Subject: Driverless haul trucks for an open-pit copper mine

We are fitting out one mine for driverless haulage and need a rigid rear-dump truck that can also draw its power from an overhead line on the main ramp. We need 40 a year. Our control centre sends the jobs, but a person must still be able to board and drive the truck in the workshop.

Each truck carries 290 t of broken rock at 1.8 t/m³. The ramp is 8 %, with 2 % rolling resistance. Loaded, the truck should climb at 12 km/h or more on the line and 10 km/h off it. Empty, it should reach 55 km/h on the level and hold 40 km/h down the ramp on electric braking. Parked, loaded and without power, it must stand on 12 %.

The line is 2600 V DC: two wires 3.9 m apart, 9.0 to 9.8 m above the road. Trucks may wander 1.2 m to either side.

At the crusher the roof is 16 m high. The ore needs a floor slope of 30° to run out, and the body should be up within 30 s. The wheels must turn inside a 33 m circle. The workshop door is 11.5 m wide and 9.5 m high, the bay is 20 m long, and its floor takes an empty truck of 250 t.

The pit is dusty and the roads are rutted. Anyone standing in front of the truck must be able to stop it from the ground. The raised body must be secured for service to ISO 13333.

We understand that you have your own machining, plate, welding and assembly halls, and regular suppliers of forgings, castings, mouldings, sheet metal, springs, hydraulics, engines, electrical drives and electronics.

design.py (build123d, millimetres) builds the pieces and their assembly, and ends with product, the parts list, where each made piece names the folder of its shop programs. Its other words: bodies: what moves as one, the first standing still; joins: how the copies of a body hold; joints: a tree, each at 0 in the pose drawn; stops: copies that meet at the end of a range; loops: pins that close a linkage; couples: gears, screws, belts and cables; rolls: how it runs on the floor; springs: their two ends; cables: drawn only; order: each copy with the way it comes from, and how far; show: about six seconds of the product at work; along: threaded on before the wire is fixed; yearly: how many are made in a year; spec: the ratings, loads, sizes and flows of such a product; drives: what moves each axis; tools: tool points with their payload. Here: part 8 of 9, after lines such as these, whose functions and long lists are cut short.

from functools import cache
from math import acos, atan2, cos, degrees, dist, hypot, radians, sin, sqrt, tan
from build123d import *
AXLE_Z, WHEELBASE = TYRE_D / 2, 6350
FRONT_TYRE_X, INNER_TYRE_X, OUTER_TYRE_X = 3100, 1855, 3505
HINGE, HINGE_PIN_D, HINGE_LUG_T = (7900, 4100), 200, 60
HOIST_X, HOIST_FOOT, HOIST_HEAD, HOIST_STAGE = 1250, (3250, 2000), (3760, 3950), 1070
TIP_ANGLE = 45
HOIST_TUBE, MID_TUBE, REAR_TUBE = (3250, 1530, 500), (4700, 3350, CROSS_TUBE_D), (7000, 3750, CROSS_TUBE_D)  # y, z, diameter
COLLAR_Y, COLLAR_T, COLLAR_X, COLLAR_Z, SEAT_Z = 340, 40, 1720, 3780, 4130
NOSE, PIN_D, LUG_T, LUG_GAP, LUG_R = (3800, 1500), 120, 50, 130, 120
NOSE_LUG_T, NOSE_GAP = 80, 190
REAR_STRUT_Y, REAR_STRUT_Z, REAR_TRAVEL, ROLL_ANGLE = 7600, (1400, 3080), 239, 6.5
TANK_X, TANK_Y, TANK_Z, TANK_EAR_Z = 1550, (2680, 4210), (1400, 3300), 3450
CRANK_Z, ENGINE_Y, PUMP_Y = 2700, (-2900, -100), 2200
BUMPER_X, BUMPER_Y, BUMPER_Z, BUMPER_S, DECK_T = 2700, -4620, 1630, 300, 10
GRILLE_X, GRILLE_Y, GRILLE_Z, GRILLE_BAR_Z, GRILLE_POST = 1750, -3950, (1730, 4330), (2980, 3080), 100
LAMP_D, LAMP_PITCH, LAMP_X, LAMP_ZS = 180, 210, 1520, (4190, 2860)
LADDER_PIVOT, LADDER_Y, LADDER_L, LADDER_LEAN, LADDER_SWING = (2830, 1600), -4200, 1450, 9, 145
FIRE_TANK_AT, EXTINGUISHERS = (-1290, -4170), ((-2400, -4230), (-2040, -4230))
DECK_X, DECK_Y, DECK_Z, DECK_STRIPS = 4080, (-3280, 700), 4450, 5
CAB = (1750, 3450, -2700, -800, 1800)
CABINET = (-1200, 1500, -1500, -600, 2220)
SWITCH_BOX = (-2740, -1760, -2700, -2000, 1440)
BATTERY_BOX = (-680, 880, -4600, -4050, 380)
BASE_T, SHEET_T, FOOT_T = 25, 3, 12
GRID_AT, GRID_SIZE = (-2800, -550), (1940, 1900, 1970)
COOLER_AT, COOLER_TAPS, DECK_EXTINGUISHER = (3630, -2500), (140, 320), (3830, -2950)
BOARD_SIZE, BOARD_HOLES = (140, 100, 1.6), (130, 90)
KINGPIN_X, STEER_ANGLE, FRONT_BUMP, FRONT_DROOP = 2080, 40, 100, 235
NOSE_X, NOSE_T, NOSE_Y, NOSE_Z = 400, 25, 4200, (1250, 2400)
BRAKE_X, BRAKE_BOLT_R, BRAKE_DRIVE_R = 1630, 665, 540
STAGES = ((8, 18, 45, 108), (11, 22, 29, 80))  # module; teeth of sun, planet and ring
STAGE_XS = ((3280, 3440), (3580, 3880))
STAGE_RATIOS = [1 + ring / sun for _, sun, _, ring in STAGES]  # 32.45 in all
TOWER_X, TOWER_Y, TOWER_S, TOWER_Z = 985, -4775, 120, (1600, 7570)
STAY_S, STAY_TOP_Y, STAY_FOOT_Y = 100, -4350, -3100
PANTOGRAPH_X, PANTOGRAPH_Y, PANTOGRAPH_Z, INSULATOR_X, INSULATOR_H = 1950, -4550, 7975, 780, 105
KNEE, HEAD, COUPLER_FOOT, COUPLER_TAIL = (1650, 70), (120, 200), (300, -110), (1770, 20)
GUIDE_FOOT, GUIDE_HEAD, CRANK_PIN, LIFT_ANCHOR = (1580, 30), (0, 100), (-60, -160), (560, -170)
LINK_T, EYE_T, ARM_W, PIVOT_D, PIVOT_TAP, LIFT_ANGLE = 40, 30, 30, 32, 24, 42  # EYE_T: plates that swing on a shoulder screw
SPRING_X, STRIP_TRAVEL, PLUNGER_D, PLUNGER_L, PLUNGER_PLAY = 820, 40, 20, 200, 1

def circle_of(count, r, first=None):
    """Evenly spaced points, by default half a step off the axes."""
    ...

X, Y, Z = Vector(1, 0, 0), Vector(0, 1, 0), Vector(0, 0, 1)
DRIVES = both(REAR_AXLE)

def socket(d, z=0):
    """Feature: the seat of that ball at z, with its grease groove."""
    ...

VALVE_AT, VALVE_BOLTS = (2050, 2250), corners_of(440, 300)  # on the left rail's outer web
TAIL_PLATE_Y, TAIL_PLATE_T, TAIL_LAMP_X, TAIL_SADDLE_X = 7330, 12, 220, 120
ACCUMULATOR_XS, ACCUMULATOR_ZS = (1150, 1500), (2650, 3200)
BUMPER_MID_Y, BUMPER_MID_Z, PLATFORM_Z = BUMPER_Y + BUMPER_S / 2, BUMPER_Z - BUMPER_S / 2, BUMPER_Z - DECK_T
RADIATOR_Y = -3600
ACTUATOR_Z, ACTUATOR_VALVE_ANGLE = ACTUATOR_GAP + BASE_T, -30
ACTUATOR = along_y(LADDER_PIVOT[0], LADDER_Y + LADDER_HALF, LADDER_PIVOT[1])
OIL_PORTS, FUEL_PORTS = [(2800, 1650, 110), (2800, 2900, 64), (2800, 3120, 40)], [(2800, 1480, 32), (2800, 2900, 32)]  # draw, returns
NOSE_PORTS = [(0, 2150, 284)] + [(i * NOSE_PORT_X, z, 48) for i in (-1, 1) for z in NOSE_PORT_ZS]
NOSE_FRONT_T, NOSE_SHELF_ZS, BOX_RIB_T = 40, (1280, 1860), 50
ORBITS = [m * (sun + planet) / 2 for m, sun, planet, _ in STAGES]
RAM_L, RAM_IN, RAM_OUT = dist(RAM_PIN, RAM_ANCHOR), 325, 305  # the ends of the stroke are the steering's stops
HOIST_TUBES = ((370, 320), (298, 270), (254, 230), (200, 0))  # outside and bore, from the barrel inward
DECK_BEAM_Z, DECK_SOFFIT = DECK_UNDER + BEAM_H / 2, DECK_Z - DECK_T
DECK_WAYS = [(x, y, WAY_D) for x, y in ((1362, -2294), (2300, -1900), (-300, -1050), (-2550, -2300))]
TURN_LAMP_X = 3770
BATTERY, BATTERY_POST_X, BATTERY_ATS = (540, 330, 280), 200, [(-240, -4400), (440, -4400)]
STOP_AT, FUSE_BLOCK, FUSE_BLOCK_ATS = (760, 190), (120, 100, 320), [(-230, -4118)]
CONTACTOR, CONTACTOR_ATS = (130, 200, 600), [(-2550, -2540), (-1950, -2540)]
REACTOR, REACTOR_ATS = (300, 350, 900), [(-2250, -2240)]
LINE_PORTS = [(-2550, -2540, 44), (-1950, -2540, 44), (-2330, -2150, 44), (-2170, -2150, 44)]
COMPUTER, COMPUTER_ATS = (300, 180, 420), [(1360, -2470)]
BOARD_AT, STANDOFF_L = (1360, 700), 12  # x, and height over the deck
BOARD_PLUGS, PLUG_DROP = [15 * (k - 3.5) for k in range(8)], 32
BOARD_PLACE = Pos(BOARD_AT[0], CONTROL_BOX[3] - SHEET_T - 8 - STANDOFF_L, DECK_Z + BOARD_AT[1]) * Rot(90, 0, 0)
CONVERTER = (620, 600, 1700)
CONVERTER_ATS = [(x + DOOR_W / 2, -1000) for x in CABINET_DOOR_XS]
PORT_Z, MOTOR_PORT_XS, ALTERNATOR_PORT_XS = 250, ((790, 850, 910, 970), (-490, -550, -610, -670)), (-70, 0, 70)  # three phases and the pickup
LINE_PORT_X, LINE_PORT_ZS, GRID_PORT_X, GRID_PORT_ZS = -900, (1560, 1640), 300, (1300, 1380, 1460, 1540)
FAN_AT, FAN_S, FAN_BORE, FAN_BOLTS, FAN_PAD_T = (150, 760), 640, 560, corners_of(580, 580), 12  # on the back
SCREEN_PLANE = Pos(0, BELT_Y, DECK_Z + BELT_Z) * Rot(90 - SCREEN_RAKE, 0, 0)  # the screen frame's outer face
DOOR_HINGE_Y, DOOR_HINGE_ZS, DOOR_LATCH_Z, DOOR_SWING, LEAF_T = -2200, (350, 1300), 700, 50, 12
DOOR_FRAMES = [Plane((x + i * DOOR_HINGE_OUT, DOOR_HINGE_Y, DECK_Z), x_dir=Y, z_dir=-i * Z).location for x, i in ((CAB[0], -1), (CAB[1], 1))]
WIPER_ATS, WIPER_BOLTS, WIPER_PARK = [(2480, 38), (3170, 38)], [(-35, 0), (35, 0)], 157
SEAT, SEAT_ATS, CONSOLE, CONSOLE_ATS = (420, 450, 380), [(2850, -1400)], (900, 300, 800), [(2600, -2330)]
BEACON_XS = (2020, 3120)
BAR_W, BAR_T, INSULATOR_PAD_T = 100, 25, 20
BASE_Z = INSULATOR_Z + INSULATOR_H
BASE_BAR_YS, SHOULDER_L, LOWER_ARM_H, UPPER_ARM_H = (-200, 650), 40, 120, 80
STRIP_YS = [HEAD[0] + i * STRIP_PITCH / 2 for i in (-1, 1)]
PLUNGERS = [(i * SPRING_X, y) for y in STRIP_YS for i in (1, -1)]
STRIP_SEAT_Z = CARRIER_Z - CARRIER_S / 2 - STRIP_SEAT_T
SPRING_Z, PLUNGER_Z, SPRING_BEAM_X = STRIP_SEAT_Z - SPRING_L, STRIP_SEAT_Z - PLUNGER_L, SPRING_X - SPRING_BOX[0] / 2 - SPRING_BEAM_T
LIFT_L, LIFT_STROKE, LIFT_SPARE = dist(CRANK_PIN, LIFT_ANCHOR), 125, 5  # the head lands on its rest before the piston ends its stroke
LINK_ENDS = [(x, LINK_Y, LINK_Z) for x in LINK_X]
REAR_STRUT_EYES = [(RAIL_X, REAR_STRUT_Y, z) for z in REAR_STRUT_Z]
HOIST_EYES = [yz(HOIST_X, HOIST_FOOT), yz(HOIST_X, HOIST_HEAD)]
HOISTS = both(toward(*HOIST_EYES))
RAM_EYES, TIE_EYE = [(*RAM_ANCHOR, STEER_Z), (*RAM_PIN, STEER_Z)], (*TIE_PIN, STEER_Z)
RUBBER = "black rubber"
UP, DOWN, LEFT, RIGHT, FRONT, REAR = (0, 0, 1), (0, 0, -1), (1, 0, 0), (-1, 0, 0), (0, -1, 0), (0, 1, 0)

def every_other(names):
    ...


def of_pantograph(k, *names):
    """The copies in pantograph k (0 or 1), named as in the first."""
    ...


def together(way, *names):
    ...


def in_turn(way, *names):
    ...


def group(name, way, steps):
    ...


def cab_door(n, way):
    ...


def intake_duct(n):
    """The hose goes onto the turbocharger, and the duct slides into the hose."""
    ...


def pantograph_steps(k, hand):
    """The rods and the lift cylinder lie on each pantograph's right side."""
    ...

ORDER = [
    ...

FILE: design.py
    *group("right exhaust", [(0, 1100, 0), (0, 0, 3000)], [
        *in_turn((UP, 50), "Pipe flange-2"),
        *in_turn((UP, 300), "Exhaust pipe-2", "Elbow leg-2", "Pipe flange-4"),
    ]),
    together([(0, 60, 0), (-100, 0, 0), (0, 0, 1000)], "Bolt M16x45-31"),
    together([(0, 60, 0), (0, 0, 1000)], "Bolt M16x45-32"),
    together([(0, 60, 0), (100, 0, 0), (0, 0, 1000)], "Bolt M16x45-33"),
    together([(0, 60, 0), (0, 0, 1000)], "Bolt M16x45-34"),
    together([(0, 60, 0), (100, 0, 0), (0, 0, 1000)], "Bolt M16x45-35"),
    together([(0, 60, 0), (0, 0, 1000)], "Bolt M16x45-36"),
    together([(0, 60, 0), (-100, 0, 0), (0, 0, 1000)], "Bolt M16x45-37"),
    together([(0, 60, 0), (0, 0, 1000)], "Bolt M16x45-38"),
    *in_turn([(0, 0, 10), (0, -150, 0), (0, 0, 3000)], "Radiator-1"),
    together((DOWN, 50), "Bolt M16x30-5..8"),
    *group("grille", (UP, 3000), [
        *in_turn((UP, 50), "Grille post-1..2"),
        *in_turn((UP, 3000), "Grille bar-1..3"),
        *in_turn((FRONT, 100), "Grating-1..8"),
        *in_turn((FRONT, 50), "Upper lamp plate-1..2", "Lower lamp plate-1..2"),
    ]),
    together((LEFT, 50), "Bolt M12x35-1..3"),
    together((RIGHT, 50), "Bolt M12x35-4..6"),
    *in_turn([(0, 370, 0), (0, 0, 3000)], "Pumps-1"),
    together([(0, 72, 0), (0, 0, -1000)], "Bolt M24x60-15..16"),
    together([(0, 72, 0), (0, 0, 1000)], "Bolt M24x60-17..18"),
    *in_turn((UP, 500), "Valve block-1"),
    together((LEFT, 500), "Bolt M16x45-39..42"),
    together((UP, 50), "Hoist barrel-1", "Hoist first stage-1", "Hoist second stage-1", "Hoist rod-1"),
    together((UP, 50), "Hoist barrel-2", "Hoist first stage-2", "Hoist second stage-2", "Hoist rod-2"),
    *in_turn((LEFT, 500), "Clevis pin-7"),
    *in_turn((RIGHT, 500), "Clevis pin-8"),
    *in_turn([(-30, 0, 0), (0, -700, 0), (4000, 0, 0)], "Pin cap-13"),
    *in_turn([(30, 0, 0), (0, -700, 0), (-4000, 0, 0)], "Pin cap-14"),
    together([(-80, 0, 0), (0, -100, 0), (0, 0, 1000)], "Bolt M24x60-19"),
    together([(80, 0, 0), (0, -100, 0), (0, 0, 1000)], "Bolt M24x60-20"),
    *group("left tank", (UP, 3000), [
        *group("left tank shell", (UP, 50), [
            *in_turn((UP, 50), "Oil tank hanger-1"),
            *in_turn((UP, 3000), "Oil tank wrapper-1..2"),
            *in_turn((UP, 2000), "Tank end plate-1"),
            *in_turn((UP, 300), "Filler boss-2"),
        ]),
        *in_turn((UP, 200), "Filler-2"),
        together((LEFT, 200), "Bolt M12x35-11..14"),
    ]),
    *group("right tank", (UP, 3000), [
        *group("right tank shell", (UP, 50), [
            *in_turn((UP, 50), "Fuel tank hanger-1"),
            *in_turn((UP, 3000), "Fuel tank wrapper-1..2"),
            *in_turn((UP, 2000), "Tank end plate-2"),
            *in_turn((UP, 300), "Filler boss-1"),
        ]),
        *in_turn((UP, 200), "Filler-1"),
        together((RIGHT, 200), "Bolt M12x35-7..10"),
    ]),
    together((LEFT, 100), "Bolt M24x60-21..28"),
    together((RIGHT, 100), "Bolt M24x60-29..36"),
    *in_turn((LEFT, 1000), "Front flap-1"),
    *in_turn((RIGHT, 1000), "Front flap-2"),
    *in_turn((LEFT, 1000), "Front flap bar-1"),
    *in_turn((RIGHT, 1000), "Front flap bar-2"),
    together((FRONT, 50), "Bolt M12x35-15..20"),
    *in_turn((LEFT, 2000), "Air cleaner-1"),
    *in_turn((RIGHT, 2000), "Air cleaner-2"),
    together((REAR, 50), "Bolt M16x30-9..16"),
    *[step for n in (1, 2) for step in intake_duct(n)],
    together([(0, 75, 0), (0, 0, -1000)], *every_other("Bolt M16x60-25..31")),
    together([(0, 75, 0), (0, 0, 100), (0, 1500, 0)], *every_other("Bolt M16x60-26..32")),
    *in_turn((FRONT, 50), "Head lamp-1..10"),
    *in_turn((UP, 300), "Front radar-1"),
    together((FRONT, 100), "Bolt M12x35-21..22"),
    *in_turn((LEFT, 5000), "Fire tank-1"),
    *in_turn((UP, 50), "Extinguisher-1..2"),
    together((DOWN, 50), "Bolt M16x30-17..19"),
    *group("battery box", (UP, 50), [
        *group("battery box shell", (UP, 50), [
            *in_turn((UP, 50), "Battery box base-1", "Battery box walls-1"),
            *in_turn((UP, 500), "Battery box post-1..2"),
            *in_turn((UP, 50), "Battery box roof-1"),
        ]),
        *in_turn((UP, 50), "Floor grommet-1"),
        *in_turn((FRONT, 1000), "Fuse block-1"),
        together([(0, 0, 45), (0, -1000, 0)], "Bolt M16x30-20..21"),
        *in_turn((FRONT, 500), "Battery-1..2"),
        together([(0, 0, 45), (0, -1000, 0)], "Bolt M16x30-22..25"),
        *group("battery door", (FRONT, 50), [
            *in_turn((UP, 50), "Battery box door-1"),
            *in_turn((FRONT, 100), "Stop button-1"),
            *in_turn((REAR, 50), "Stop button nut-1"),
        ]),
        together((FRONT, 50), "Bolt M8x16-1..4"),
    ]),
    together((DOWN, 50), "Bolt M16x30-26..28"),
    *group("upper deck", (UP, 300), [
        *group("deck", (UP, 50), [
            *in_turn((UP, 50), "Deck girder-1..4"),
            *in_turn((UP, 300), "Girder end-1..8", "Deck joist-1..2", "Deck joist-3..8", "Deck tie-1..4"),
            *in_turn((LEFT, 2000), "Front seat-3"),
            *in_turn((RIGHT, 2000), "Front seat-4"),
            *in_turn((LEFT, 500), "Rear seat-3"),
            *in_turn((RIGHT, 500), "Rear seat-4"),
            *in_turn((UP, 50), "Stay pad-1..2", "Left outer deck-1", "Left inner deck-1", "Middle deck-1", "Right inner deck-1", "Right outer deck-1", "Radiator deck-1"),
            *in_turn((UP, 200), "Grille band-1"),
            *in_turn((UP, 300), "Sensor bracket-1..2"),
            *in_turn((REAR, 100), "Foot plate-3..6"),
            *in_turn((UP, 50), "Rail foot-1..18", "Rail foot-27..33", "Rail leg-1..18", "Rail bend-1..18", "Long top rail-1..3", "Side top rail-1..4"),
            *in_turn((FRONT, 100), "Rail post-1..2"),
            *in_turn((REAR, 100), "Rail post-3"),
            *in_turn((LEFT, 100), "Rail post-4..5"),
            *in_turn((RIGHT, 100), "Rail post-6..7"),
            *in_turn((FRONT, 50), "Front knee rail-1..6"),
            *in_turn((LEFT, 50), "Side knee rail-1..4"),
            *in_turn((RIGHT, 50), "Side knee rail-5..8"),
            *in_turn((LEFT, 50), "Short rod-4"),
            *in_turn((RIGHT, 50), "Short rod-5"),
            *in_turn((UP, 50), "Rail foot-34..42", "Rail leg-29..34", "Rail bend-33..38", "Long top rail-6..8"),
            *in_turn((REAR, 100), "Rail post-8..10", "Front knee rail-7..12"),
            *in_turn((UP, 50), "Front kick plate-1..2"),
            *in_turn((UP, 200), "Side kick plate-1..2"),
            *in_turn((UP, 50), "Mirror post-1..2", "Sensor bracket-3..4"),
            *in_turn((RIGHT, 50), "Right mirror frame-1"),
            *in_turn((UP, 1000), "Right mirror bar-1"),
            *in_turn((UP, 500), "Mirror stay-1"),
            *in_turn((UP, 1000), "Left mirror frame-1", "Left mirror bar-1"),
        ]),
        *in_turn((UP, 1000), "Right mirror-1", "Left mirror-1"),
        together((FRONT, 50), "Bolt M12x35-23..26"),
        *in_turn((UP, 50), "Antenna-1..2", "Lidar-1"),
        *in_turn([(0, 0, 132), (-1000, 0, 0)], "Lidar-2"),
        *in_turn((FRONT, 50), "Turn lamp-3..4"),
        *group("cab", (UP, 50), [
            *group("cab shell", (UP, 50), [
                *in_turn((UP, 50), "Cab floor-1", "Cab post-1..4"),
                *in_turn((UP, 2000), "Cab end wall-1", "Cab side wall-1..2", "Cab door post-1..4"),
                *in_turn((FRONT, 500), "Cab cowl-1", "Screen frame-1"),
                *in_turn((UP, 50), "Cab roof tube-1..2"),
                *in_turn((UP, 200), "Beam cap-1..4", "Cab roof tube-3..4"),
                *in_turn((UP, 50), "Cab roof-1"),
            ]),
            *in_turn((UP, 50), "Floor grommet-2"),
            *in_turn([(0, 0, 130), (0, 385, 0), (3000, 0, 0)], "Console-1"),
            *in_turn([(0, 0, 130), (0, -452, 0), (3000, 0, 0)], "Seat-1"),
            together([(0, 0, 1200), (0, -1500, 0)], "Bolt M16x30-29..30"),
            together([(0, 0, 200), (0, -240, 0), (-2000, 0, 0)], "Bolt M16x30-31"),
            together([(0, 0, 200), (0, -240, 0), (2000, 0, 0)], "Bolt M16x30-32"),
            *cab_door(1, RIGHT),
            *cab_door(2, LEFT),
            *in_turn((FRONT, 500), "Windscreen-1", "Wiper-1..2"),
            together([(0, 40, -8), (0, 60, 430), (0, 2500, 0)], "Bolt M8x16-29..32"),
            *in_turn((REAR, 50), "Cab window-3..5"),
            *in_turn((RIGHT, 50), "Side window-1..2"),
            *in_turn((LEFT, 50), "Side window-3..4"),
            *in_turn((UP, 50), "Beacon-1", "Beacon-2"),
        ]),
        *group("drive cabinet", (UP, 50), [
            *group("cabinet shell", (UP, 50), [
                *in_turn((UP, 50), "Cabinet base-1", "Cabinet lower back-1", "Cabinet upper back-1"),
                *in_turn((UP, 3000), "Cabinet side-1..2"),
                *in_turn((UP, 50), "Cabinet post-1..6", "Cabinet roof-1"),
                *in_turn((LEFT, 2000), "Fan pad-1"),
            ]),
            *in_turn((LEFT, 1000), "Cabinet fan-1"),
            together((REAR, 200), "Bolt M8x16-5..8"),
            *in_turn((UP, 50), "Floor grommet-3"),
            *in_turn((REAR, 50), "Power grommet-1..17"),
            *in_turn((FRONT, 1000), "Inverter-1..2", "Rectifier-1"),
            together([(0, 0, 45), (0, -1000, 0)], "Bolt M16x30-33..38"),
            *in_turn((RIGHT, 1000), "Cabinet door-1"),
            *in_turn((LEFT, 1000), "Cabinet door-2..3"),
            together((FRONT, 50), "Bolt M8x16-9..20"),
        ]),
        *group("switch box", (UP, 50), [
            *group("switch box shell", (UP, 50), [
                *in_turn((UP, 50), "Switch box base-1", "Switch box walls-1"),
                *in_turn((UP, 2000), "Switch box post-1..2"),
                *in_turn((UP, 50), "Switch box roof-1"),
            ]),
            *in_turn((UP, 50), "Power grommet-18..21", "Floor grommet-4"),
            *in_turn((FRONT, 1000), "Line reactor-1"),
            together([(0, 0, 45), (0, -1000, 0)], "Bolt M16x30-39..40"),
            *in_turn((FRONT, 300), "Line contactor-1..2"),
            together([(0, 0, 45), (0, -1000, 0)], "Bolt M16x30-41..44"),
            *in_turn((RIGHT, 1000), "Switch box door-1"),
            together((FRONT, 50), "Bolt M8x16-21..24"),
        ]),
        *group("control box", (UP, 50), [
            *group("control box shell", (UP, 50), [
                *in_turn((UP, 50), "Control box base-1", "Control box walls-1"),
                *in_turn((UP, 500), "Board carrier-1"),
                *in_turn((UP, 2000), "Control box post-1..2"),
                *in_turn((UP, 50), "Control box roof-1"),
            ]),
            *in_turn((UP, 50), "Signal grommet-5", "Floor grommet-5"),
            *in_turn((FRONT, 50), "Board spacer-1..6", "Interface board-1"),
            together((FRONT, 500), "Screw M4x20-1..6"),
            *in_turn((FRONT, 300), "Autonomy computer-1"),
            together([(0, 0, 45), (0, -1000, 0)], "Bolt M16x30-45..46"),
            *in_turn((LEFT, 1000), "Control box door-1"),
            together((FRONT, 50), "Bolt M8x16-25..28"),
        ]),
        *in_turn((UP, 50), "Grid box-1", "Cab cooler-1", "Extinguisher-3"),
        together((DOWN, 50), "Bolt M16x30-47..71"),
    ]),
    together([(0, 0, -80), (0, 1000, 0)], "Bolt M24x60-37..38"),
    together((DOWN, 100), "Bolt M24x60-39"),
    together([(0, 0, -80), (1000, 0, 0)], "Bolt M24x60-40"),
    together([(0, 0, -80), (0, 1000, 0)], "Bolt M24x60-41..42"),
    together((DOWN, 100), "Bolt M24x60-43"),
    together([(0, 0, -80), (1000, 0, 0)], "Bolt M24x60-44"),
    *in_turn((UP, 1500), "Silencer-1..2"),
    together([(-60, 0, 0), (0, 0, -1000)], *every_other("Bolt M16x45-55..57")),
    together([(-60, 0, 0), (0, 0, 1000)], *every_other("Bolt M16x45-56..58")),
    together([(60, 0, 0), (0, 0, -1000)], *every_other("Bolt M16x45-59..61")),
    together([(60, 0, 0), (0, 0, 1000)], *every_other("Bolt M16x45-60..62")),
    together((DOWN, 100), "Bolt M16x45-63..70"),
    *group("stair", (FRONT, 1000), [
        *in_turn((UP, 50), "Stair foot-1", "Stringer-1..2"),
        *in_turn((UP, 3000), "Tread-1..11"),
        *in_turn((UP, 500), "Landing header-1"),
        *in_turn((UP, 200), "Landing beam-1..2", "Beam cap-5..6"),
        *in_turn((RIGHT, 200), "Landing post-1", "Landing foot-1"),
        *in_turn((UP, 50), "Landing plate-1"),
        *in_turn((UP, 3000), "Stanchion-1..3"),
        *in_turn((FRONT, 100), "Long top rail-4..5", "Rail bend-31..32"),
        *in_turn((UP, 50), "Rail foot-19..22", "Rail leg-19..22", "Rail bend-19..22"),
        *in_turn((RIGHT, 50), "Short rod-6"),
        *in_turn((FRONT, 50), "Short rod-7"),
    ]),
    together((DOWN, 50), "Bolt M16x30-72..75"),
    *in_turn((FRONT, 100), "Pivot bush-21"),
    *group("boarding ladder", [(0, 0, 300), (1500, 0, 0)], [
        *group("ladder frame", (UP, 50), [
            *in_turn((UP, 50), "Ladder stringer-1..2"),
            *in_turn((LEFT, 1000), "Tread-12..16"),
            *in_turn((RIGHT, 100), "Short rod-8..11"),
            *in_turn((FRONT, 100), "Ladder rail-1"),
            *in_turn((REAR, 100), "Ladder rail-2"),
        ]),
        *in_turn((FRONT, 50), "Ladder hub-1"),
        *in_turn((REAR, 50), "Ladder hub-2"),
        together((FRONT, 50), "Bolt M12x35-35..40"),
        together((REAR, 50), "Bolt M12x35-41..46"),
    ]),
    *in_turn((FRONT, 200), "Shoulder screw-25"),
    together([(0, 60, 0), (1500, 0, 0)], "Ladder actuator-1", "Actuator shaft-1"),
    together([(0, 330, 0), (1500, 0, 0)], "Bolt M12x35-47..52"),
    together([(0, -100, 0), (1500, 0, 0)], "Bolt M12x35-53..60"),
    together((LEFT, 2000), "Tyre-1", "Inner rim-1"),
    together((RIGHT, 2000), "Tyre-2", "Inner rim-2"),
    together((LEFT, 2000), "Bolt M30x100-33..62"),
    together((RIGHT, 2000), "Bolt M30x100-63..92"),
    together((LEFT, 500), "Tyre-3", "Rim-1"),
    together((RIGHT, 500), "Tyre-4", "Rim-2"),
    together((LEFT, 1000), "Bolt M30x130-101..130"),
    together((RIGHT, 1000), "Bolt M30x130-131..160"),
    together((LEFT, 2000), "Tyre-5", "Rim-3"),
    together((RIGHT, 2000), "Tyre-6", "Rim-4"),
    together((LEFT, 500), "Bolt M30x100-93..122"),
    together((RIGHT, 500), "Bolt M30x100-123..152"),
    *group("dump body", (UP, 1000), [
        *group("body shell", (UP, 50), [
            *in_turn((UP, 500), "Floor panel-1..15"),
            *in_turn((UP, 4000), "Wall panel-1..5"),
            *in_turn((LEFT, 3000), "Front sill-1"),
            *in_turn((RIGHT, 3000), "Front sill-2"),
            *in_turn((LEFT, 2000), "Rear sill-1"),
            *in_turn((RIGHT, 2000), "Rear sill-2"),
            *in_turn((REAR, 5000), "Inner joist-1..8"),
            *in_turn((LEFT, 4000), "Outer joist-1..8"),
            *in_turn((RIGHT, 4000), "Outer joist-9..16"),
            *in_turn((LEFT, 5000), "Tail joist-1"),
            *in_turn((RIGHT, 5000), "Tail joist-2"),
            *in_turn((LEFT, 50), "Tail joist cap-1"),
            *in_turn((RIGHT, 50), "Tail joist cap-2"),
            *in_turn((REAR, 4000), "Hinge lug-1"),
            *in_turn((LEFT, 50), "Hinge lug-2"),
            *in_turn((REAR, 4000), "Hinge lug-3"),
            *in_turn((RIGHT, 50), "Hinge lug-4"),
            *in_turn((LEFT, 4000), "Hoist head lug-1..2"),
            *in_turn((RIGHT, 4000), "Hoist head lug-3..4"),
            *in_turn((DOWN, 300), "Tow eye-3..4"),
            *in_turn((UP, 4000), "First side panel-1..2", "Second side panel-1..2"),
            *in_turn((UP, 3000), "Third side panel-1..2", "Fourth side panel-1..2", "Fifth side panel-1..2"),
            *in_turn((UP, 4000), "Front post web-1..2"),
            *in_turn((UP, 3000), "Rear post web-1..2"),
            *in_turn((UP, 2000), "Top rail-1..2"),
            *in_turn((LEFT, 200), "Side bolster-1"),
            *in_turn((RIGHT, 200), "Side bolster-2"),
            *in_turn((UP, 1000), "Shoulder cap-1..2"),
            *in_turn((UP, 2000), "Tail cap-1..2"),
            *in_turn((UP, 50), "Rear post cap-1..2"),
            *in_turn((UP, 4000), "Front post plate-1..2"),
            *in_turn((UP, 3000), "Rear post plate-1..2"),
            *in_turn((UP, 4000), "Wall rib-1..9"),
            *in_turn((UP, 2000), "Knee cheek-1..18"),
            *in_turn((RIGHT, 500), "Knee cap-1"),
            *in_turn((LEFT, 500), "Knee cap-2..9"),
            *in_turn((UP, 300), "Canopy rib-1..9", "Canopy panel-1..10"),
            *in_turn((UP, 2000), "Shoulder plate-1..2"),
            *in_turn((UP, 500), "Canopy side-1..2"),
            *in_turn((UP, 1000), "Fascia-1..4", "Fascia lip-1..4"),
            *in_turn((LEFT, 2000), "Rear flap hanger-1"),
            *in_turn((RIGHT, 2000), "Rear flap hanger-2"),
        ]),
        *in_turn((LEFT, 2000), "Rear flap-1"),
        *in_turn((RIGHT, 2000), "Rear flap-2"),
        *in_turn((LEFT, 2000), "Rear flap bar-1"),
        *in_turn((RIGHT, 2000), "Rear flap bar-2"),
        together([(0, -48, 0), (1000, 0, 0)], "Bolt M12x35-27..29"),
        together([(0, -48, 0), (-1000, 0, 0)], "Bolt M12x35-30..32"),
    ]),
    *in_turn((LEFT, 500), "Hinge pin-1"),
    *in_turn((RIGHT, 500), "Hinge pin-2"),
    *in_turn((REAR, 1000), "Hinge pin cap-3"),
    *in_turn((LEFT, 50), "Hinge pin cap-4"),
    *in_turn((REAR, 1000), "Hinge pin cap-5"),
    *in_turn((RIGHT, 50), "Hinge pin cap-6"),
    together([(-80, 0, 0), (0, 1000, 0)], "Bolt M24x60-45"),
    together((LEFT, 100), "Bolt M24x60-46"),
    together([(80, 0, 0), (0, 1000, 0)], "Bolt M24x60-47"),
    together((RIGHT, 100), "Bolt M24x60-48"),
    *in_turn((LEFT, 300), "Clevis pin-9"),
    *in_turn((RIGHT, 300), "Clevis pin-10"),
    *in_turn((REAR, 500), "Pin cap-15..16"),
    together([(-80, 0, 0), (0, 1000, 0)], "Bolt M24x60-49"),
    together([(80, 0, 0), (0, 1000, 0)], "Bolt M24x60-50"),
    *group("tower", (UP, 300), [
        *in_turn((UP, 50), "Tower foot-1..2"),
        *in_turn((UP, 300), "Tower foot plate-1..2"),
        *in_turn((UP, 50), "Tower foot cap-1..2"),
        *in_turn((UP, 300), "Tower foot cap-3..4"),
        *in_turn((UP, 50), "Tower post-1..2"),
        *in_turn((UP, 6000), "Tower bar-1..3"),
        *in_turn((FRONT, 200), "Lower brace-1..2", "Upper brace-1..2"),
        *in_turn((UP, 6000), "Tower gusset-1..6"),
        *in_turn((UP, 50), "Top tie-1..4"),
        *in_turn((UP, 200), "Top beam-1..2", "Beam cap-7..10"),
        *in_turn((LEFT, 2000), "Tower prop-1"),
        *in_turn((RIGHT, 2000), "Tower prop-2"),
        *in_turn((LEFT, 200), "Stay-1"),
        *in_turn((RIGHT, 200), "Stay-2"),
        *in_turn((LEFT, 200), "Foot plate-1"),
        *in_turn((RIGHT, 200), "Foot plate-2"),
        *in_turn((UP, 3000), "Tower bar-4"),
        *in_turn([(0, 60, 24), (4000, 0, 0)], "Stay brace-1"),
        *in_turn([(0, -60, -24), (4000, 0, 0)], "Stay brace-2"),
        *in_turn((UP, 50), "Sensor shelf-1", "Insulator pad-1..8"),
    ]),
    together((FRONT, 100), "Bolt M24x60-51..58"),
    together((UP, 100), "Bolt M16x60-21..24"),
    *in_turn((UP, 50), "Wire sensor-1"),
    together((DOWN, 50), "Bolt M12x35-33..34"),
    *in_turn((UP, 50), "Insulator-1..8"),
    *pantograph_steps(0, "left"),
    *pantograph_steps(1, "right"),
    together((UP, 100), "Bolt M16x45-43..50"),
]


# ---------------------------------------------------------------- joints
def hinge(name, on, moves, at, axis=X, **more):
    return {"name": name, "type": "hinge", "on": on, "moves": moves, "at": at, "axis": axis, **more}


def slide(name, on, moves, a, b, travel, **more):
    return {"name": name, "type": "slide", "on": on, "moves": moves, "at": a, "axis": (Vector(b) - Vector(a)).normalized(), "range": travel, **more}


def socket(name, on, moves, a, b, swing, **more):
    return {"name": name, "type": "ball", "on": on, "moves": moves, "at": a, "axis": (Vector(b) - Vector(a)).normalized(), "range": swing, **more}


JOINTS = [
    hinge("tip", "frame", "body", (0, *HINGE), -X, range=[0, TIP_ANGLE]),
    {"name": "rear axle", "type": "ball", "on": "frame", "moves": "rear axle", "at": (0, *NOSE), "axis": Y, "range": {"tilt": [-1.8, 1.8], "lean": [-1.8, 1.8], "turn": [-ROLL_ANGLE, ROLL_ANGLE]}, "holds_by": "load"},
    socket("side link", "frame", "side link", LINK_ENDS[1], LINK_ENDS[0], [-8, 8]),
]
LOOPS = [{"between": ["side link", "rear axle"], "type": "ball", "at": LINK_ENDS[0]}]
COUPLES, STOPS, SPRINGS, DRIVE_LIST = [], [], [], []

for k, (hand, i) in enumerate((("left", 1), ("right", -1)), 1):
    here = lambda p: (i * p[0], p[1], p[2])
    my = lambda name: f"{hand} {name}"
    axle, pantograph = (i * INNER_TYRE_X, WHEELBASE, AXLE_Z), lambda p, x=0: (i * PANTOGRAPH_X - x, PANTOGRAPH_Y - p[0], PANTOGRAPH_Z + p[1])
    inner_lock, outer_lock = STEER_ANGLE, 29.5
    JOINTS += [
        {"name": my("kingpin"), "type": "turn-slide", "on": "frame", "moves": my("knuckle"), "at": (i * KINGPIN_X, 0, AXLE_Z), "axis": Z, "holds_by": "load",
         "range": {"slide": [-FRONT_DROOP, FRONT_BUMP], "turn": [-outer_lock, inner_lock] if i > 0 else [-inner_lock, outer_lock]}},
        hinge(my("front wheel"), my("knuckle"), my("front wheel"), (i * FRONT_TYRE_X, 0, AXLE_Z)),
        socket(my("steering anchor"), "frame", my("steering barrel"), *map(here, RAM_EYES), [-10, 10]),
        slide(my("steering"), my("steering barrel"), my("steering rod"), *map(here, RAM_EYES), [-RAM_IN, RAM_OUT]),
        hinge(my("rear wheel"), "rear axle", my("rear wheel"), axle),
        hinge(my("rotor"), "rear axle", my("rotor"), axle),
        hinge(my("carrier"), "rear axle", my("carrier"), axle),
        socket(my("strut eye"), "frame", my("strut barrel"), *map(here, REAR_STRUT_EYES[::-1]), [-8, 8]),
        slide(my("rear strut"), my("strut barrel"), my("strut rod"), *map(here, REAR_STRUT_EYES[::-1]), [-REAR_TRAVEL / 2, REAR_TRAVEL / 2], holds_by="load"),
        hinge(my("hoist foot"), "frame", my("hoist barrel"), here(HOIST_EYES[0]), range=[-4, 4]),
        slide(my("hoist first stage"), my("hoist barrel"), my("hoist first stage"), *map(here, HOIST_EYES), [0, HOIST_STAGE]),
        slide(my("hoist second stage"), my("hoist first stage"), my("hoist second stage"), *map(here, HOIST_EYES), [0, HOIST_STAGE]),
        slide(my("hoist third stage"), my("hoist second stage"), my("hoist rod"), *map(here, HOIST_EYES), [0, HOIST_STAGE]),
        hinge(my("pantograph"), "frame", my("lower arm"), pantograph((0, 0)), -X, range=[0, LIFT_ANGLE]),
        hinge(my("knee"), my("lower arm"), my("upper arm"), pantograph(KNEE), -X, range=[-87, 0]),
        hinge(my("head"), my("upper arm"), my("head"), pantograph(HEAD), -X, range=[0, 45]),
        hinge(my("coupling rod"), "frame", my("coupling rod"), pantograph(COUPLER_FOOT), -X, range=[0, 46]),
        hinge(my("guide rod"), my("lower arm"), my("guide rod"), pantograph(GUIDE_FOOT), -X, range=[-90, 0]),
        hinge(my("lift anchor"), "frame", my("lift barrel"), pantograph(LIFT_ANCHOR), -X, range=[-0.5, 1.5]),
        slide(my("lift"), my("lift barrel"), my("lift rod"), pantograph(LIFT_ANCHOR), pantograph(CRANK_PIN), [-LIFT_STROKE, 0]),
    ]
    STOPS.append({"joint": my("pantograph"), "at": 0, "between": of_pantograph(k - 1, "Head tube-1", "Base cheek-1")})
    for n, (x, y) in enumerate(PLUNGERS, 1):
        strip = my("rear strip" if y == STRIP_YS[0] else "front strip")
        spring, plunger, box, seat, sleeve = of_pantograph(k - 1, *(f"{piece}-{n}" for piece in ("Head spring", "Plunger", "Spring box", "Strip seat", "Plunger bush")))
        SPRINGS.append({"copy": spring, "from": [my("head"), pantograph((y, SPRING_Z), x)], "to": [strip, pantograph((y, STRIP_SEAT_Z), x)]})
        if x > 0:
            JOINTS.append(slide(strip, my("head"), strip, pantograph((y, PLUNGER_Z), x), pantograph((y, SPRING_Z), x), [-STRIP_TRAVEL, 0], after={my("pantograph"): LIFT_ANGLE}))
            STOPS += [{"joint": strip, "at": 0, "between": [plunger, box]}, {"joint": strip, "at": -STRIP_TRAVEL, "between": [seat, sleeve]}]
    LOOPS += [
        {"between": [my("steering rod"), my("knuckle")], "type": "ball", "at": here(RAM_EYES[1])},
        {"between": [my("strut rod"), "rear axle"], "type": "ball", "at": here(REAR_STRUT_EYES[0])},
        {"between": [my("hoist rod"), "body"], "at": here(HOIST_EYES[1]), "axis": X},
        {"between": [my("coupling rod"), my("upper arm")], "at": pantograph(COUPLER_TAIL), "axis": X},
        {"between": [my("guide rod"), my("head")], "at": pantograph(GUIDE_HEAD), "axis": X},
        {"between": [my("lift rod"), my("lower arm")], "at": pantograph(CRANK_PIN), "axis": X},
    ]
    COUPLES += [
        {"follows": my("carrier"), "drive": my("rear wheel"), "ratio": STAGE_RATIOS[1], "between": [f"First carrier-{k}", f"Second carrier-{k}"], "unit": True},
        {"follows": my("rotor"), "drive": my("carrier"), "ratio": STAGE_RATIOS[0], "between": [f"Sun shaft-{k}", f"First carrier-{k}"], "unit": True},
    ]
    for stage, (name, on, sun, sun_piece) in enumerate((("first", "carrier", "rotor", "Sun shaft"), ("second", "rear wheel", "carrier", "First carrier"))):
        ratio = (1 / STAGE_RATIOS[stage] - 1) * STAGES[stage][1] / STAGES[stage][2]
        for n, (u, v) in enumerate(circle_of(3, ORBITS[stage], 0), 1):
            planet = my(f"{name} planet {n}")
            JOINTS.append(hinge(planet, my(on), planet, (DRIVES[k - 1] * Pos(u, v, sum(STAGE_XS[stage]) / 2)).position))
            COUPLES.append({"follows": planet, "drive": my(sun), "ratio": ratio, "between": [f"{name.title()} planet-{3 * k - 3 + n}", f"{sun_piece}-{k}"], "unit": True})
    DRIVE_LIST += [
        {"joint": my("rear wheel"), "by": [f"Motor stator-{k}", f"Motor rotor-{k}"], "rated": 566000, "peak": 880000, "speed": 548, "brake": True},
        {"joint": my("steering"), "by": [f"Steering barrel-{k}", f"Steering rod-{k}"], "rated": 260000, "peak": 380000, "speed": 120},
        {"joint": my("pantograph"), "by": [f"Lift barrel-{k}", f"Lift rod-{k}"], "rated": 6500, "peak": 7000, "speed": 6, "brake": True},
    ]
JOINTS.append(socket("tie rod", "left knuckle", "tie rod", TIE_EYE, (0, *TIE_EYE[1:]), {"tilt": [-45, 50], "lean": [-10, 10], "turn": [-10, 10]}))
LOOPS.append({"between": ["tie rod", "right knuckle"], "type": "ball", "at": (-TIE_EYE[0], *TIE_EYE[1:])})
DRIVE_LIST.append({"joint": "tip", "by": ["Hoist barrel-1", "Hoist rod-1"], "rated": 10800000, "peak": 10800000, "speed": 1.9, "brake": True})
JOINTS.append(hinge("ladder", "frame", "ladder", (LADDER_PIVOT[0], LADDER_Y, LADDER_PIVOT[1]), Y, range=[0, LADDER_SWING]))
DRIVE_LIST.append({"joint": "ladder", "by": ["Ladder actuator-1", "Actuator shaft-1"], "rated": 2300, "peak": 2800, "speed": 12, "brake": True})
for n, (leaf, frame) in enumerate(zip(("inner door", "outer door"), DOOR_FRAMES), 1):
    JOINTS.append(hinge(leaf, "frame", leaf, frame.position, Plane(frame).z_dir, range=[0, DOOR_SWING], holds_by=[f"Door latch-{n}", f"Door striker-{n}"]))
    STOPS += [{"joint": leaf, "at": 0, "between": [f"Cab door-{n}", f"Door seal-{n}"]}, {"joint": leaf, "at": DOOR_SWING, "between": [f"Hinge leaf-{2 * n}", f"Hinge butt-{2 * n}"]}]


# ---------------------------------------------------------------- cables and hoses
def cable(d, finish, *way):
    """way: corners on the frame, eased to 3.5 d; a body's name hands the cable over to that body, by a free span."""
    runs, through = [("frame", [])], []
    for item in way:
        runs.append((item, [])) if isinstance(item, str) else runs[-1][1].append(Vector(item))
    for body, points in runs:
        ways = [(b - a).normalized() for a, b in zip(points, points[1:])]
        marks = [(points[0], ways[0])] if points else []
        for p, before, after in zip(points[1:], ways, ways[1:]):
            lead = 3.5 * d * tan(acos(min(1, before.dot(after))) / 2)
            marks += [(p - before * lead, before), (p + after * lead, after)]
        marks += [(points[-1], ways[-1])] if points else []
        through += [[body, p, direction] for p, direction in marks]
    return {"d": d, "finish": finish, "through": through}


def from_board(k, d, z, *way):
    """From the board's plug k, down through the deck to the height z, and on."""
    x, plug_z = BOARD_AT[0] + BOARD_PLUGS[k], DECK_Z + BOARD_AT[1] - PLUG_DROP
    return cable(d, RUBBER, (x, BOARD_PLACE.position.Y - BOARD_SIZE[2], plug_z), (x, BOARD_LANE_Y, plug_z), (x, BOARD_LANE_Y, z), *way)


def from_computer(k, z, *way):
    """From the computer's plug k, down through the deck, and off to the front or the rear."""
    x = COMPUTER_ATS[0][0] + 11 * (k - 4)
    off = 110 if way[0][1] - COMPUTER_LANE_Y > abs(way[0][0] - x) else -110
    return cable(7, RUBBER, (x, COMPUTER_BACK, DECK_Z + 200), (x, COMPUTER_LANE_Y, DECK_Z + 200), (x, COMPUTER_LANE_Y, z), (x, COMPUTER_LANE_Y + off, z), *way)


def from_console(u, v, d, z, *way):
    """Down through the cab's floor, at u, v from the middle of its hole."""
    x, y = DECK_WAYS[1][0] + u, DECK_WAYS[1][1] + v
    return cable(d, RUBBER, (x, CONSOLE_ATS[0][1] + CONSOLE[1] / 2, PHASE_Z + v), (x, y, PHASE_Z + v), (x, y, z), *way)


def at_lamp(x, z, way):
    """The leaving (1) or arriving (-1) end at a head lamp."""
    z -= 4 * way
    return [(x, GRILLE_Y + 20, z), (x, LAMP_LANE_Y, z)]


def along_frame(i, off=0):
    """The loom to the rear, inside a rail."""
    return [(i * (x + off), y, z) for x, y, z in ((1000, -1700, 3850), (1000, -1000, 3150), (905, -600, 3050), (905, 1300, 3050), (590, 1800, 3640), (590, 5500, 3640), (590, 6500, 3400), (590, 7100, 3400))]


def up_stay(x, off=0):
    """Two corners beside a stay of the tower, from the deck to the top frame."""
    return (x, STAY_FOOT_Y - 60 + off, DECK_Z + 150), (x, STAY_TOP_Y + 80 + off, TOWER_Z[1] - 200 + off)


def from_fuse(d, x, z, *way):
    """From the fuse block at the height z, and down through the platform at x."""
    (fx, y), = FUSE_BLOCK_ATS
    return cable(d, RUBBER, (fx + FUSE_BLOCK[0] / 2, y, z), (x, y, z), (x, y, way[0][2]), *way)


def earth_strap(x, y, i):
    """From a wall that looks along i * x, to the deck."""
    return cable(10, EARTH, (x, y, DECK_Z + 80), (x + 60 * i, y, DECK_Z + 80), (x + 60 * i, y, DECK_Z))


def on_ram(i, s, lift=0):
    p = Vector(RAM_EYES[0]) + (Vector(RAM_EYES[1]) - Vector(RAM_EYES[0])).normalized() * s
    return i * p.X, p.Y, p.Z + 97.5 + lift


def by_axle(i, y, angle, *points):
    """Points (x, radius) ahead of the axle at y, at an angle above its level."""
    return [(i * x, y - r * cos(radians(angle)), AXLE_Z + r * sin(radians(angle))) for x, r in points]


def to_rear_brake(i, angle):
    return ["rear axle", (i * 520, NOSE_Y, 2100 + 17 * angle), *by_axle(i, WHEELBASE, angle, (520, 995), (1200, 995), (1235, 800), (1330, 736), (BRAKE_X + 120, 736), (BRAKE_X + 120, 622))]


def to_front_brake(i, angle):
    return by_axle(i, 0, angle, (2200, 736), (2560, 736), (2560, 622))


def on_hoist(i, s, lead=0):
    return (HOISTS[i < 0] * Pos(0, 0, s)).position + Vector(0, HOIST_FOOT[1] - HOIST_HEAD[1], HOIST_HEAD[0] - HOIST_FOOT[0]).normalized() * (HOIST_TUBES[0][0] / 2 + lead)


ORANGE, BRAID, EARTH = "#e2571b plastic", "#a8452f plastic", "#8a9a1c plastic"
BOARD_LANE_Y, COMPUTER_LANE_Y, COMPUTER_BACK = -2285, -2335, COMPUTER_ATS[0][1] + COMPUTER[1] / 2
CONVERTER_BACK, PHASE_Z, BOX_FLOOR = CONVERTER_ATS[0][1] + CONVERTER[1] / 2, DECK_Z + PORT_Z, DECK_Z + BASE_T
VALVE_Y, VALVE_Z = (VALVE_AT[0] - 180, VALVE_AT[0] + 180), (VALVE_AT[1] - 170, VALVE_AT[1] + 170)
LAMP_LANE_Y, BEACON_Y, ROOF_Z = -3825, CAB[2] + 200, DECK_Z + CAB[4] - DECK_T
LAMP_CHAIN = [(i * (LAMP_X - LAMP_PITCH * k), z) for z, count, first in zip(LAMP_ZS, (2, 3), (1, -1)) for i in (first, -first) for k in range(count)[::i * first]]
POST_Z, SHOE_Y, SHOE_Z = BUMPER_Z + BASE_T + BATTERY[2] + 12, PANTOGRAPH_Y - BASE_BAR_YS[0], PANTOGRAPH_Z + BASE_Z
PLUS_XS, MINUS_XS = [[x + i * BATTERY_POST_X for x, _ in BATTERY_ATS] for i in (-1, 1)]
REGULATOR_Y, COOLER_PORT_X = BASE_BAR_YS[1] - BAR_W / 2, 1500

# Supply rails
#   2600 V DC, 850 A: from the overhead wires by the pantographs, braids, orange line cables, fused contactors and reactor, or from
#     the alternator by three phase cables and the rectifier. Two bus cables a pole join the rectifier to each inverter. Orange cables are 300 mm2.
#     Both poles float, watched by the rectifier's earth-fault relay; cabinet, switch box, grid and rear axle have earth straps.
#   24 V DC, 450 A: two batteries of 220 Ah in parallel, charged by the engine. Both poles go to the isolator. From there two cores of 120 mm2 feed
#     the engine (800 A slow fuse; 1500 A while it cranks), and twin cables the console (150 A, 35 mm2) and the interface board (25 A).
#   5 V, 0.1 A: the board's regulator, for its controller and CAN transceiver.
#   19 MPa oil, 1176 l/min: tank, pumps, valve block; the accumulators keep steering and brakes alive.
#   Brake cooling oil, 400 l/min: tank, the pump's cooling section, the four brakes side by side, the cooler in the radiator, tank.
# Drivers and inputs
#   Wheel motors, 900 A peak: one inverter each, three phases; the speed pickups return to the inverters.
#   Retarding grid and its fans, 1540 A: the chopper, two cables a pole. Cabinet fan: the rectifier's 400 V output.
#   Service and parking brakes, steering, hoist and pantograph cylinders, ladder actuator: solenoids of the valve block (board J4), a hose to each port.
#   Line contactors: board J5. Head lamps, in a chain: board J6. Inverters' enable and CAN: board J3. Engine and its fan: CAN, board J8. Console: board J7.
#   Turn and tail lamps, beacons, wipers and the cab cooler: switched and fused in the console.
#   Radars, lidars, antennas, wire sensor and strut sensors: the autonomy computer, which is on the board's CAN (J9).
#   Steering sensors and the end-position switches (body seated, ladder stowed): the valve block's input module, which the autonomy computer feeds and reads over CAN.
#   Stop buttons (board J2), in the console and on the battery box: in series with the feed of all outputs. Each opens the contactors, blocks the inverters and drops the brakes on.
CABLES = [
    # line, DC link and grid
    *[cable(36, ORANGE, (i * PANTOGRAPH_X, SHOE_Y, SHOE_Z), (i * PANTOGRAPH_X, SHOE_Y, z), (i * 1500, -4560, z), (x, -4560, z), (x, -3850, 6150 + dy), (*at, 6150 + dy), (*at, BOX_FLOOR + CONTACTOR[2]))
      for i, x, z, dy, at in ((-1, -1170, 7380, 0, CONTACTOR_ATS[0]), (1, -1100, 7480, -60, CONTACTOR_ATS[1]))],
    *[cable(36, ORANGE, (x, y + CONTACTOR[1] / 2, DECK_Z + 500), (x, -2200, DECK_Z + 500), (REACTOR_ATS[0][0] + i * REACTOR[0] / 2, -2200, DECK_Z + 500)) for (x, y), i in zip(CONTACTOR_ATS, (-1, 1))],
    *[cable(36, ORANGE, (x, y, BOX_FLOOR + REACTOR[2]), (x, y, DECK_Z + z), (-1500, -1700, DECK_Z + z), (-1500, -420, DECK_Z + z), (LINE_PORT_X, -420, DECK_Z + z), (LINE_PORT_X, CONVERTER_BACK, DECK_Z + z))
      for (x, y, _), z in zip(LINE_PORTS[:1:-1], LINE_PORT_ZS)],
    *[cable(36, ORANGE, (a + CONVERTER[0] / 2, y, DECK_Z + z), (b - CONVERTER[0] / 2, y, DECK_Z + z)) for (a, y), (b, _) in zip(CONVERTER_ATS, CONVERTER_ATS[1:]) for z in GRID_PORT_ZS],
    *[cable(36, ORANGE, (GRID_AT[0] + GRID_SIZE[0] / 2, -300, DECK_Z + z), (GRID_PORT_X, -300, DECK_Z + z), (GRID_PORT_X, CONVERTER_BACK, DECK_Z + z)) for z in GRID_PORT_ZS],
    *[cable(36, ORANGE, (x, 900, CRANK_Z + 720), (x, 900, PHASE_Z), (x, CONVERTER_BACK, PHASE_Z)) for x in ALTERNATOR_PORT_XS],
    cable(10, ORANGE, (FAN_AT[0], CONVERTER_BACK, DECK_Z + FAN_AT[1]), (FAN_AT[0], CABINET[3] + FAN_PAD_T, DECK_Z + FAN_AT[1])),
    earth_strap(CABINET[0], -800, -1), earth_strap(SWITCH_BOX[1], -2100, 1), earth_strap(GRID_AT[0] + GRID_SIZE[0] / 2 - 100, 0, 1),
    cable(14, EARTH, (-NOSE_GAP / 2 - NOSE_LUG_T, 3600, 1680), (-320, 3600, 1680), "rear axle", (-320, NOSE_Y - 150, 1500), (-320, NOSE_Y - NOSE_FRONT_T, 1500)),
    # cooling air for the wheel motors, coolant, fuel and oil
    cable(280, RUBBER, (0, 1900, CRANK_Z - 480), (0, 2600, CRANK_Z - 480), "rear axle", (0, NOSE_Y - 200, NOSE_PORTS[0][1]), (0, NOSE_Y, NOSE_PORTS[0][1])),
    *[cable(130, RUBBER, (-1300, RADIATOR_Y + 200, z), (-1300, -2600, z), (-420, -2600, z)) for z in (2400, 2750)],
    *[cable(40, RUBBER, (-TANK_X, y, port_z), (-1400, y, port_z), (-1400, 2520, z), (-1000, 2300, z), (-1000, 800, z), (-750, 500, z), (-750, -900, z), (-420, -900, z)) for (y, port_z, _), z in zip(FUEL_PORTS, (2500, 2900))],
    cable(130, RUBBER, (TANK_X, *OIL_PORTS[0][:2]), (1350, *OIL_PORTS[0][:2]), (1050, 2600, 1780), (380, 2600, 1780), (380, 2680, 2440), (150, 2650, 2660)),
    cable(70, RUBBER, (150, 2400, CRANK_Z), (420, 2400, CRANK_Z), (420, 2490, 1985), (1100, 2490, 1985), (1100, VALVE_Y[1], 2170)),
    cable(80, RUBBER, (1110, 2160, VALVE_Z[1]), (1110, 2160, OIL_PORTS[1][1]), (1250, *OIL_PORTS[1][:2]), (TANK_X, *OIL_PORTS[1][:2])),
    cable(25, RUBBER, (1130, VALVE_Y[0], 2380), (1040, 1600, 2600), (ACCUMULATOR_XS[0], 1000, 2900), (ACCUMULATOR_XS[0], COLLAR_Y + 290, 2900)),
    cable(50, RUBBER, (COOLER_PORT_X, RADIATOR_Y + 200, 2300), (COOLER_PORT_X, -2650, 2300), (1000, -2300, 2450), (850, -1400, 2760), (850, 1250, 2760), (1280, 2000, OIL_PORTS[2][1]), (1280, *OIL_PORTS[2][:2]), (TANK_X, *OIL_PORTS[2][:2])),
    cable(12, RUBBER, (1010, VALVE_Y[0], 2380), (1010, 1700, 2380), (1010, 1500, 2490), (850, 1200, 2490), (850, -1000, 2490), (1050, -1300, 2400), (1200, -2000, 1550), (1200, -3100, 1550), (2300, -3400, 1420), (2960, -3400, 1420),
          *[(ACTUATOR * Rot(0, 0, ACTUATOR_VALVE_ANGLE) * Pos(150, 0, z)).position for z in (515, 270)]),
    cable(19, RUBBER, (FIRE_TANK_AT[0], FIRE_TANK_AT[1] + 28, 2389), (FIRE_TANK_AT[0], -4090, 2389), (-1313, -4020, 2389), (-1313, -3825, 2389), (-1680, -3825, 2389), (-1680, -2450, 2575), (-420, -2450, 2575)),  # fire agent, to the engine
    # 24 V
    cable(22, RUBBER, (PLUS_XS[1], -4260, POST_Z), (PLUS_XS[1], -4360, POST_Z), (PLUS_XS[0], -4360, POST_Z), (PLUS_XS[0], -4260, POST_Z)),
    cable(22, RUBBER, (PLUS_XS[0], -4240, POST_Z), (PLUS_XS[0], FUSE_BLOCK_ATS[0][1], POST_Z), (FUSE_BLOCK_ATS[0][0] - FUSE_BLOCK[0] / 2, FUSE_BLOCK_ATS[0][1], POST_Z)),
    *[cable(22, RUBBER, (x, -4240, POST_Z), (x, y, POST_Z), (FUSE_BLOCK_ATS[0][0] + FUSE_BLOCK[0] / 2, y, POST_Z)) for x, y in zip(MINUS_XS, (-4140, -4095))],
    from_fuse(22, 358, 1840, (358, -2790, 1530), (358, -2790, 2350), (358, -2700, 2350)),
    cable(22, RUBBER, (FUSE_BLOCK_ATS[0][0] + FUSE_BLOCK[0] / 2, -4150, 1740), (410, -4150, 1740), (410, -4150, 1530), (400, -2790, 1530), (400, -2790, 2350), (400, -2700, 2350)),
    from_console(0, 36, 26, 3860, (1400, -2860, 3860), (1400, -2860, 1890), (620, -2860, 1890), (620, -2860, 1590), (385, -3150, 1590), (385, FUSE_BLOCK_ATS[0][1], 1590), (385, FUSE_BLOCK_ATS[0][1], 1900),
                 (FUSE_BLOCK_ATS[0][0] + FUSE_BLOCK[0] / 2, FUSE_BLOCK_ATS[0][1], 1900)),
    from_board(0, 12, 3950, (1311, -2560, 3950), (1311, -2780, 1800), (560, -2780, 1800), (560, -2780, 1560), (320, -3100, 1560), (320, FUSE_BLOCK_ATS[0][1], 1560), (320, FUSE_BLOCK_ATS[0][1], 1780), (FUSE_BLOCK_ATS[0][0] + FUSE_BLOCK[0] / 2, FUSE_BLOCK_ATS[0][1], 1780)),
    from_board(1, 7, 4090, (BOARD_AT[0] + BOARD_PLUGS[1], -2100, 4090), (DECK_WAYS[1][0] - 36, DECK_WAYS[1][1] - 36, 4090), (DECK_WAYS[1][0] - 36, DECK_WAYS[1][1] - 36, PHASE_Z - 36),
               (DECK_WAYS[1][0] - 36, CONSOLE_ATS[0][1] + CONSOLE[1] / 2, PHASE_Z - 36)),
    from_console(-36, 36, 7, 3920, (1325, -2580, 3920), (1335, -2800, 1830), (590, -2800, 1830), (590, -2800, 1590), (340, -3100, 1590), (340, -4195, 1590), (340, -4195, 1970), (STOP_AT[0], -4400, 1970), (STOP_AT[0], -4450, BUMPER_Z + STOP_AT[1]), (STOP_AT[0], BATTERY_BOX[2] + 45, BUMPER_Z + STOP_AT[1])),
    from_board(2, 10, 4150, (1339, -1500, 4150), (*DECK_WAYS[2][:2], 4150 - 30), (*DECK_WAYS[2][:2], PHASE_Z), (CONVERTER_ATS[1][0] - CONVERTER[0] / 2, DECK_WAYS[2][1], PHASE_Z)),
    from_board(3, 12, 4100, (1353, -900, 4100), (1200, -900, 3100), (880, -700, 2980), (880, 1300, 2980), (1000, 1900, 2980), (1000, 1900, VALVE_Z[1])),
    from_board(4, 8, 4060, (1367, -2200, 4060), (-2000, -2200, 4060), (*DECK_WAYS[3][:2], 4060), (*DECK_WAYS[3][:2], PHASE_Z), (CONTACTOR_ATS[0][0], CONTACTOR_ATS[0][1] + CONTACTOR[1] / 2, PHASE_Z)),
    cable(8, RUBBER, *[(x - i * CONTACTOR[0] / 2, y, PHASE_Z) for (x, y), i in zip(CONTACTOR_ATS, (-1, 1))]),
    from_board(5, 8, 3965, (1381, -2600, 3965), (1630, -3000, 4030), (1630, LAMP_LANE_Y, 4030), *at_lamp(*LAMP_CHAIN[0], -1)[::-1]),
    *[cable(8, RUBBER, *at_lamp(*a, 1), *at_lamp(*b, -1)[::-1]) for a, b in zip(LAMP_CHAIN, LAMP_CHAIN[1:])],
    *[from_console(18 * i, 0, 7, 4110 + 25 * (i < 0), (i * TURN_LAMP_X, DECK_WAYS[1][1], 4110), (i * TURN_LAMP_X, DECK_Y[0] - 10, 4110), (i * TURN_LAMP_X, DECK_Y[0] - 10, DECK_BEAM_Z - 70)) for i in (1, -1)],
    from_console(0, -18, 14, 4350, (*COOLER_AT, 4350), (*COOLER_AT, DECK_Z)),
    from_console(0, 18, 7, 3900, *along_frame(1, -20), (TAIL_LAMP_X + 4, 7230, 3450), (TAIL_LAMP_X + 4, 7260, REAR_TUBE[1]), (TAIL_LAMP_X + 4, TAIL_PLATE_Y + 4, REAR_TUBE[1])),
    cable(7, RUBBER, *[(i * (TAIL_LAMP_X - 4), y, z) for i in (1, -1) for y, z in ((TAIL_PLATE_Y + 4, REAR_TUBE[1]), (7280, REAR_TUBE[1]), (7280, 3620))[::i]]),
    cable(6, RUBBER, (CONSOLE_ATS[0][0] - CONSOLE[0] / 2, -2400, PHASE_Z), (1900, -2400, PHASE_Z), (1900, BEACON_Y, PHASE_Z), (1900, BEACON_Y, ROOF_Z - 40), (BEACON_XS[0] - 3, BEACON_Y, ROOF_Z - 40), (BEACON_XS[0] - 3, BEACON_Y, ROOF_Z)),
    cable(6, RUBBER, *[(x + 3 * i, BEACON_Y, z) for x, i in zip(BEACON_XS, (1, -1)) for z in (ROOF_Z, ROOF_Z - 40)[::i]]),
    *[cable(6, RUBBER, *[(x - 200, CONSOLE_ATS[0][1] - CONSOLE[1] / 2 - off, DECK_Z + 500) for off in (0, 100)], *[(SCREEN_PLANE * Pos(x, v, z)).position for z in (-80, 0)]) for x, v in WIPER_ATS],
    from_board(6, 10, 4120, (BOARD_AT[0] + BOARD_PLUGS[6], -2200, 4120), (*DECK_WAYS[1][:2], 4120), (*DECK_WAYS[1][:2], PHASE_Z), (DECK_WAYS[1][0], CONSOLE_ATS[0][1] + CONSOLE[1] / 2, PHASE_Z)),
    from_board(7, 8, 3880, (1300, -2420, 3880), (100, -2420, 3880), (100, -2420, CRANK_Z + 1000)),
    cable(7, RUBBER, (BOARD_AT[0], BOARD_PLACE.position.Y - BOARD_SIZE[2], DECK_Z + BOARD_AT[1] + PLUG_DROP), (BOARD_AT[0], -2410, DECK_Z + BOARD_AT[1] + PLUG_DROP), (BOARD_AT[0], -2410, BOX_FLOOR + COMPUTER[2])),
    # sensors
    from_computer(-1, 4070, (1305, -940, 4070), (1160, -940, 3060), (880, -700, 2940), (880, 1300, 2940), (1000, 1980, 2940), (1000, 1980, VALVE_Z[1])),
    cable(7, RUBBER, (1010, VALVE_Y[0], 2360), (1010, 1700, 2360), (1010, 1500, 2470), (850, 1200, 2470), (850, -1000, 2470), (1050, -1300, 2380), (1200, -2000, 1530), (1200, -3100, 1530), (2300, -3380, 1400), (2960, -3380, 1400),
          *[(ACTUATOR * Rot(0, 0, ACTUATOR_VALVE_ANGLE) * Pos(120, 0, z)).position for z in (535, 270)]),
    cable(10, RUBBER, (*COMPUTER_ATS[0], BOX_FLOOR + COMPUTER[2]), (*COMPUTER_ATS[0], 5650), (1060, -3520, 5650), (1060, -4150, 7200), (1060, -4450, 7260), (100, -4450, 7260), (100, TOWER_Y + 60, 7260)),
    from_computer(9, 3865, *along_frame(1, -35), (0, 7230, 3450), (0, 7240, REAR_TUBE[1]), (0, TAIL_PLATE_Y, REAR_TUBE[1])),
    from_computer(0, 3980, (1290, -2590, 3980), (1290, -2820, 1770), (500, -2820, 1770), (500, -2820, 1510), (500, -3000, 1510), (200, -3200, 1280), (200, BUMPER_Y - 25, 1280), (200, BUMPER_Y - 25, BUMPER_MID_Z - 100)),
]
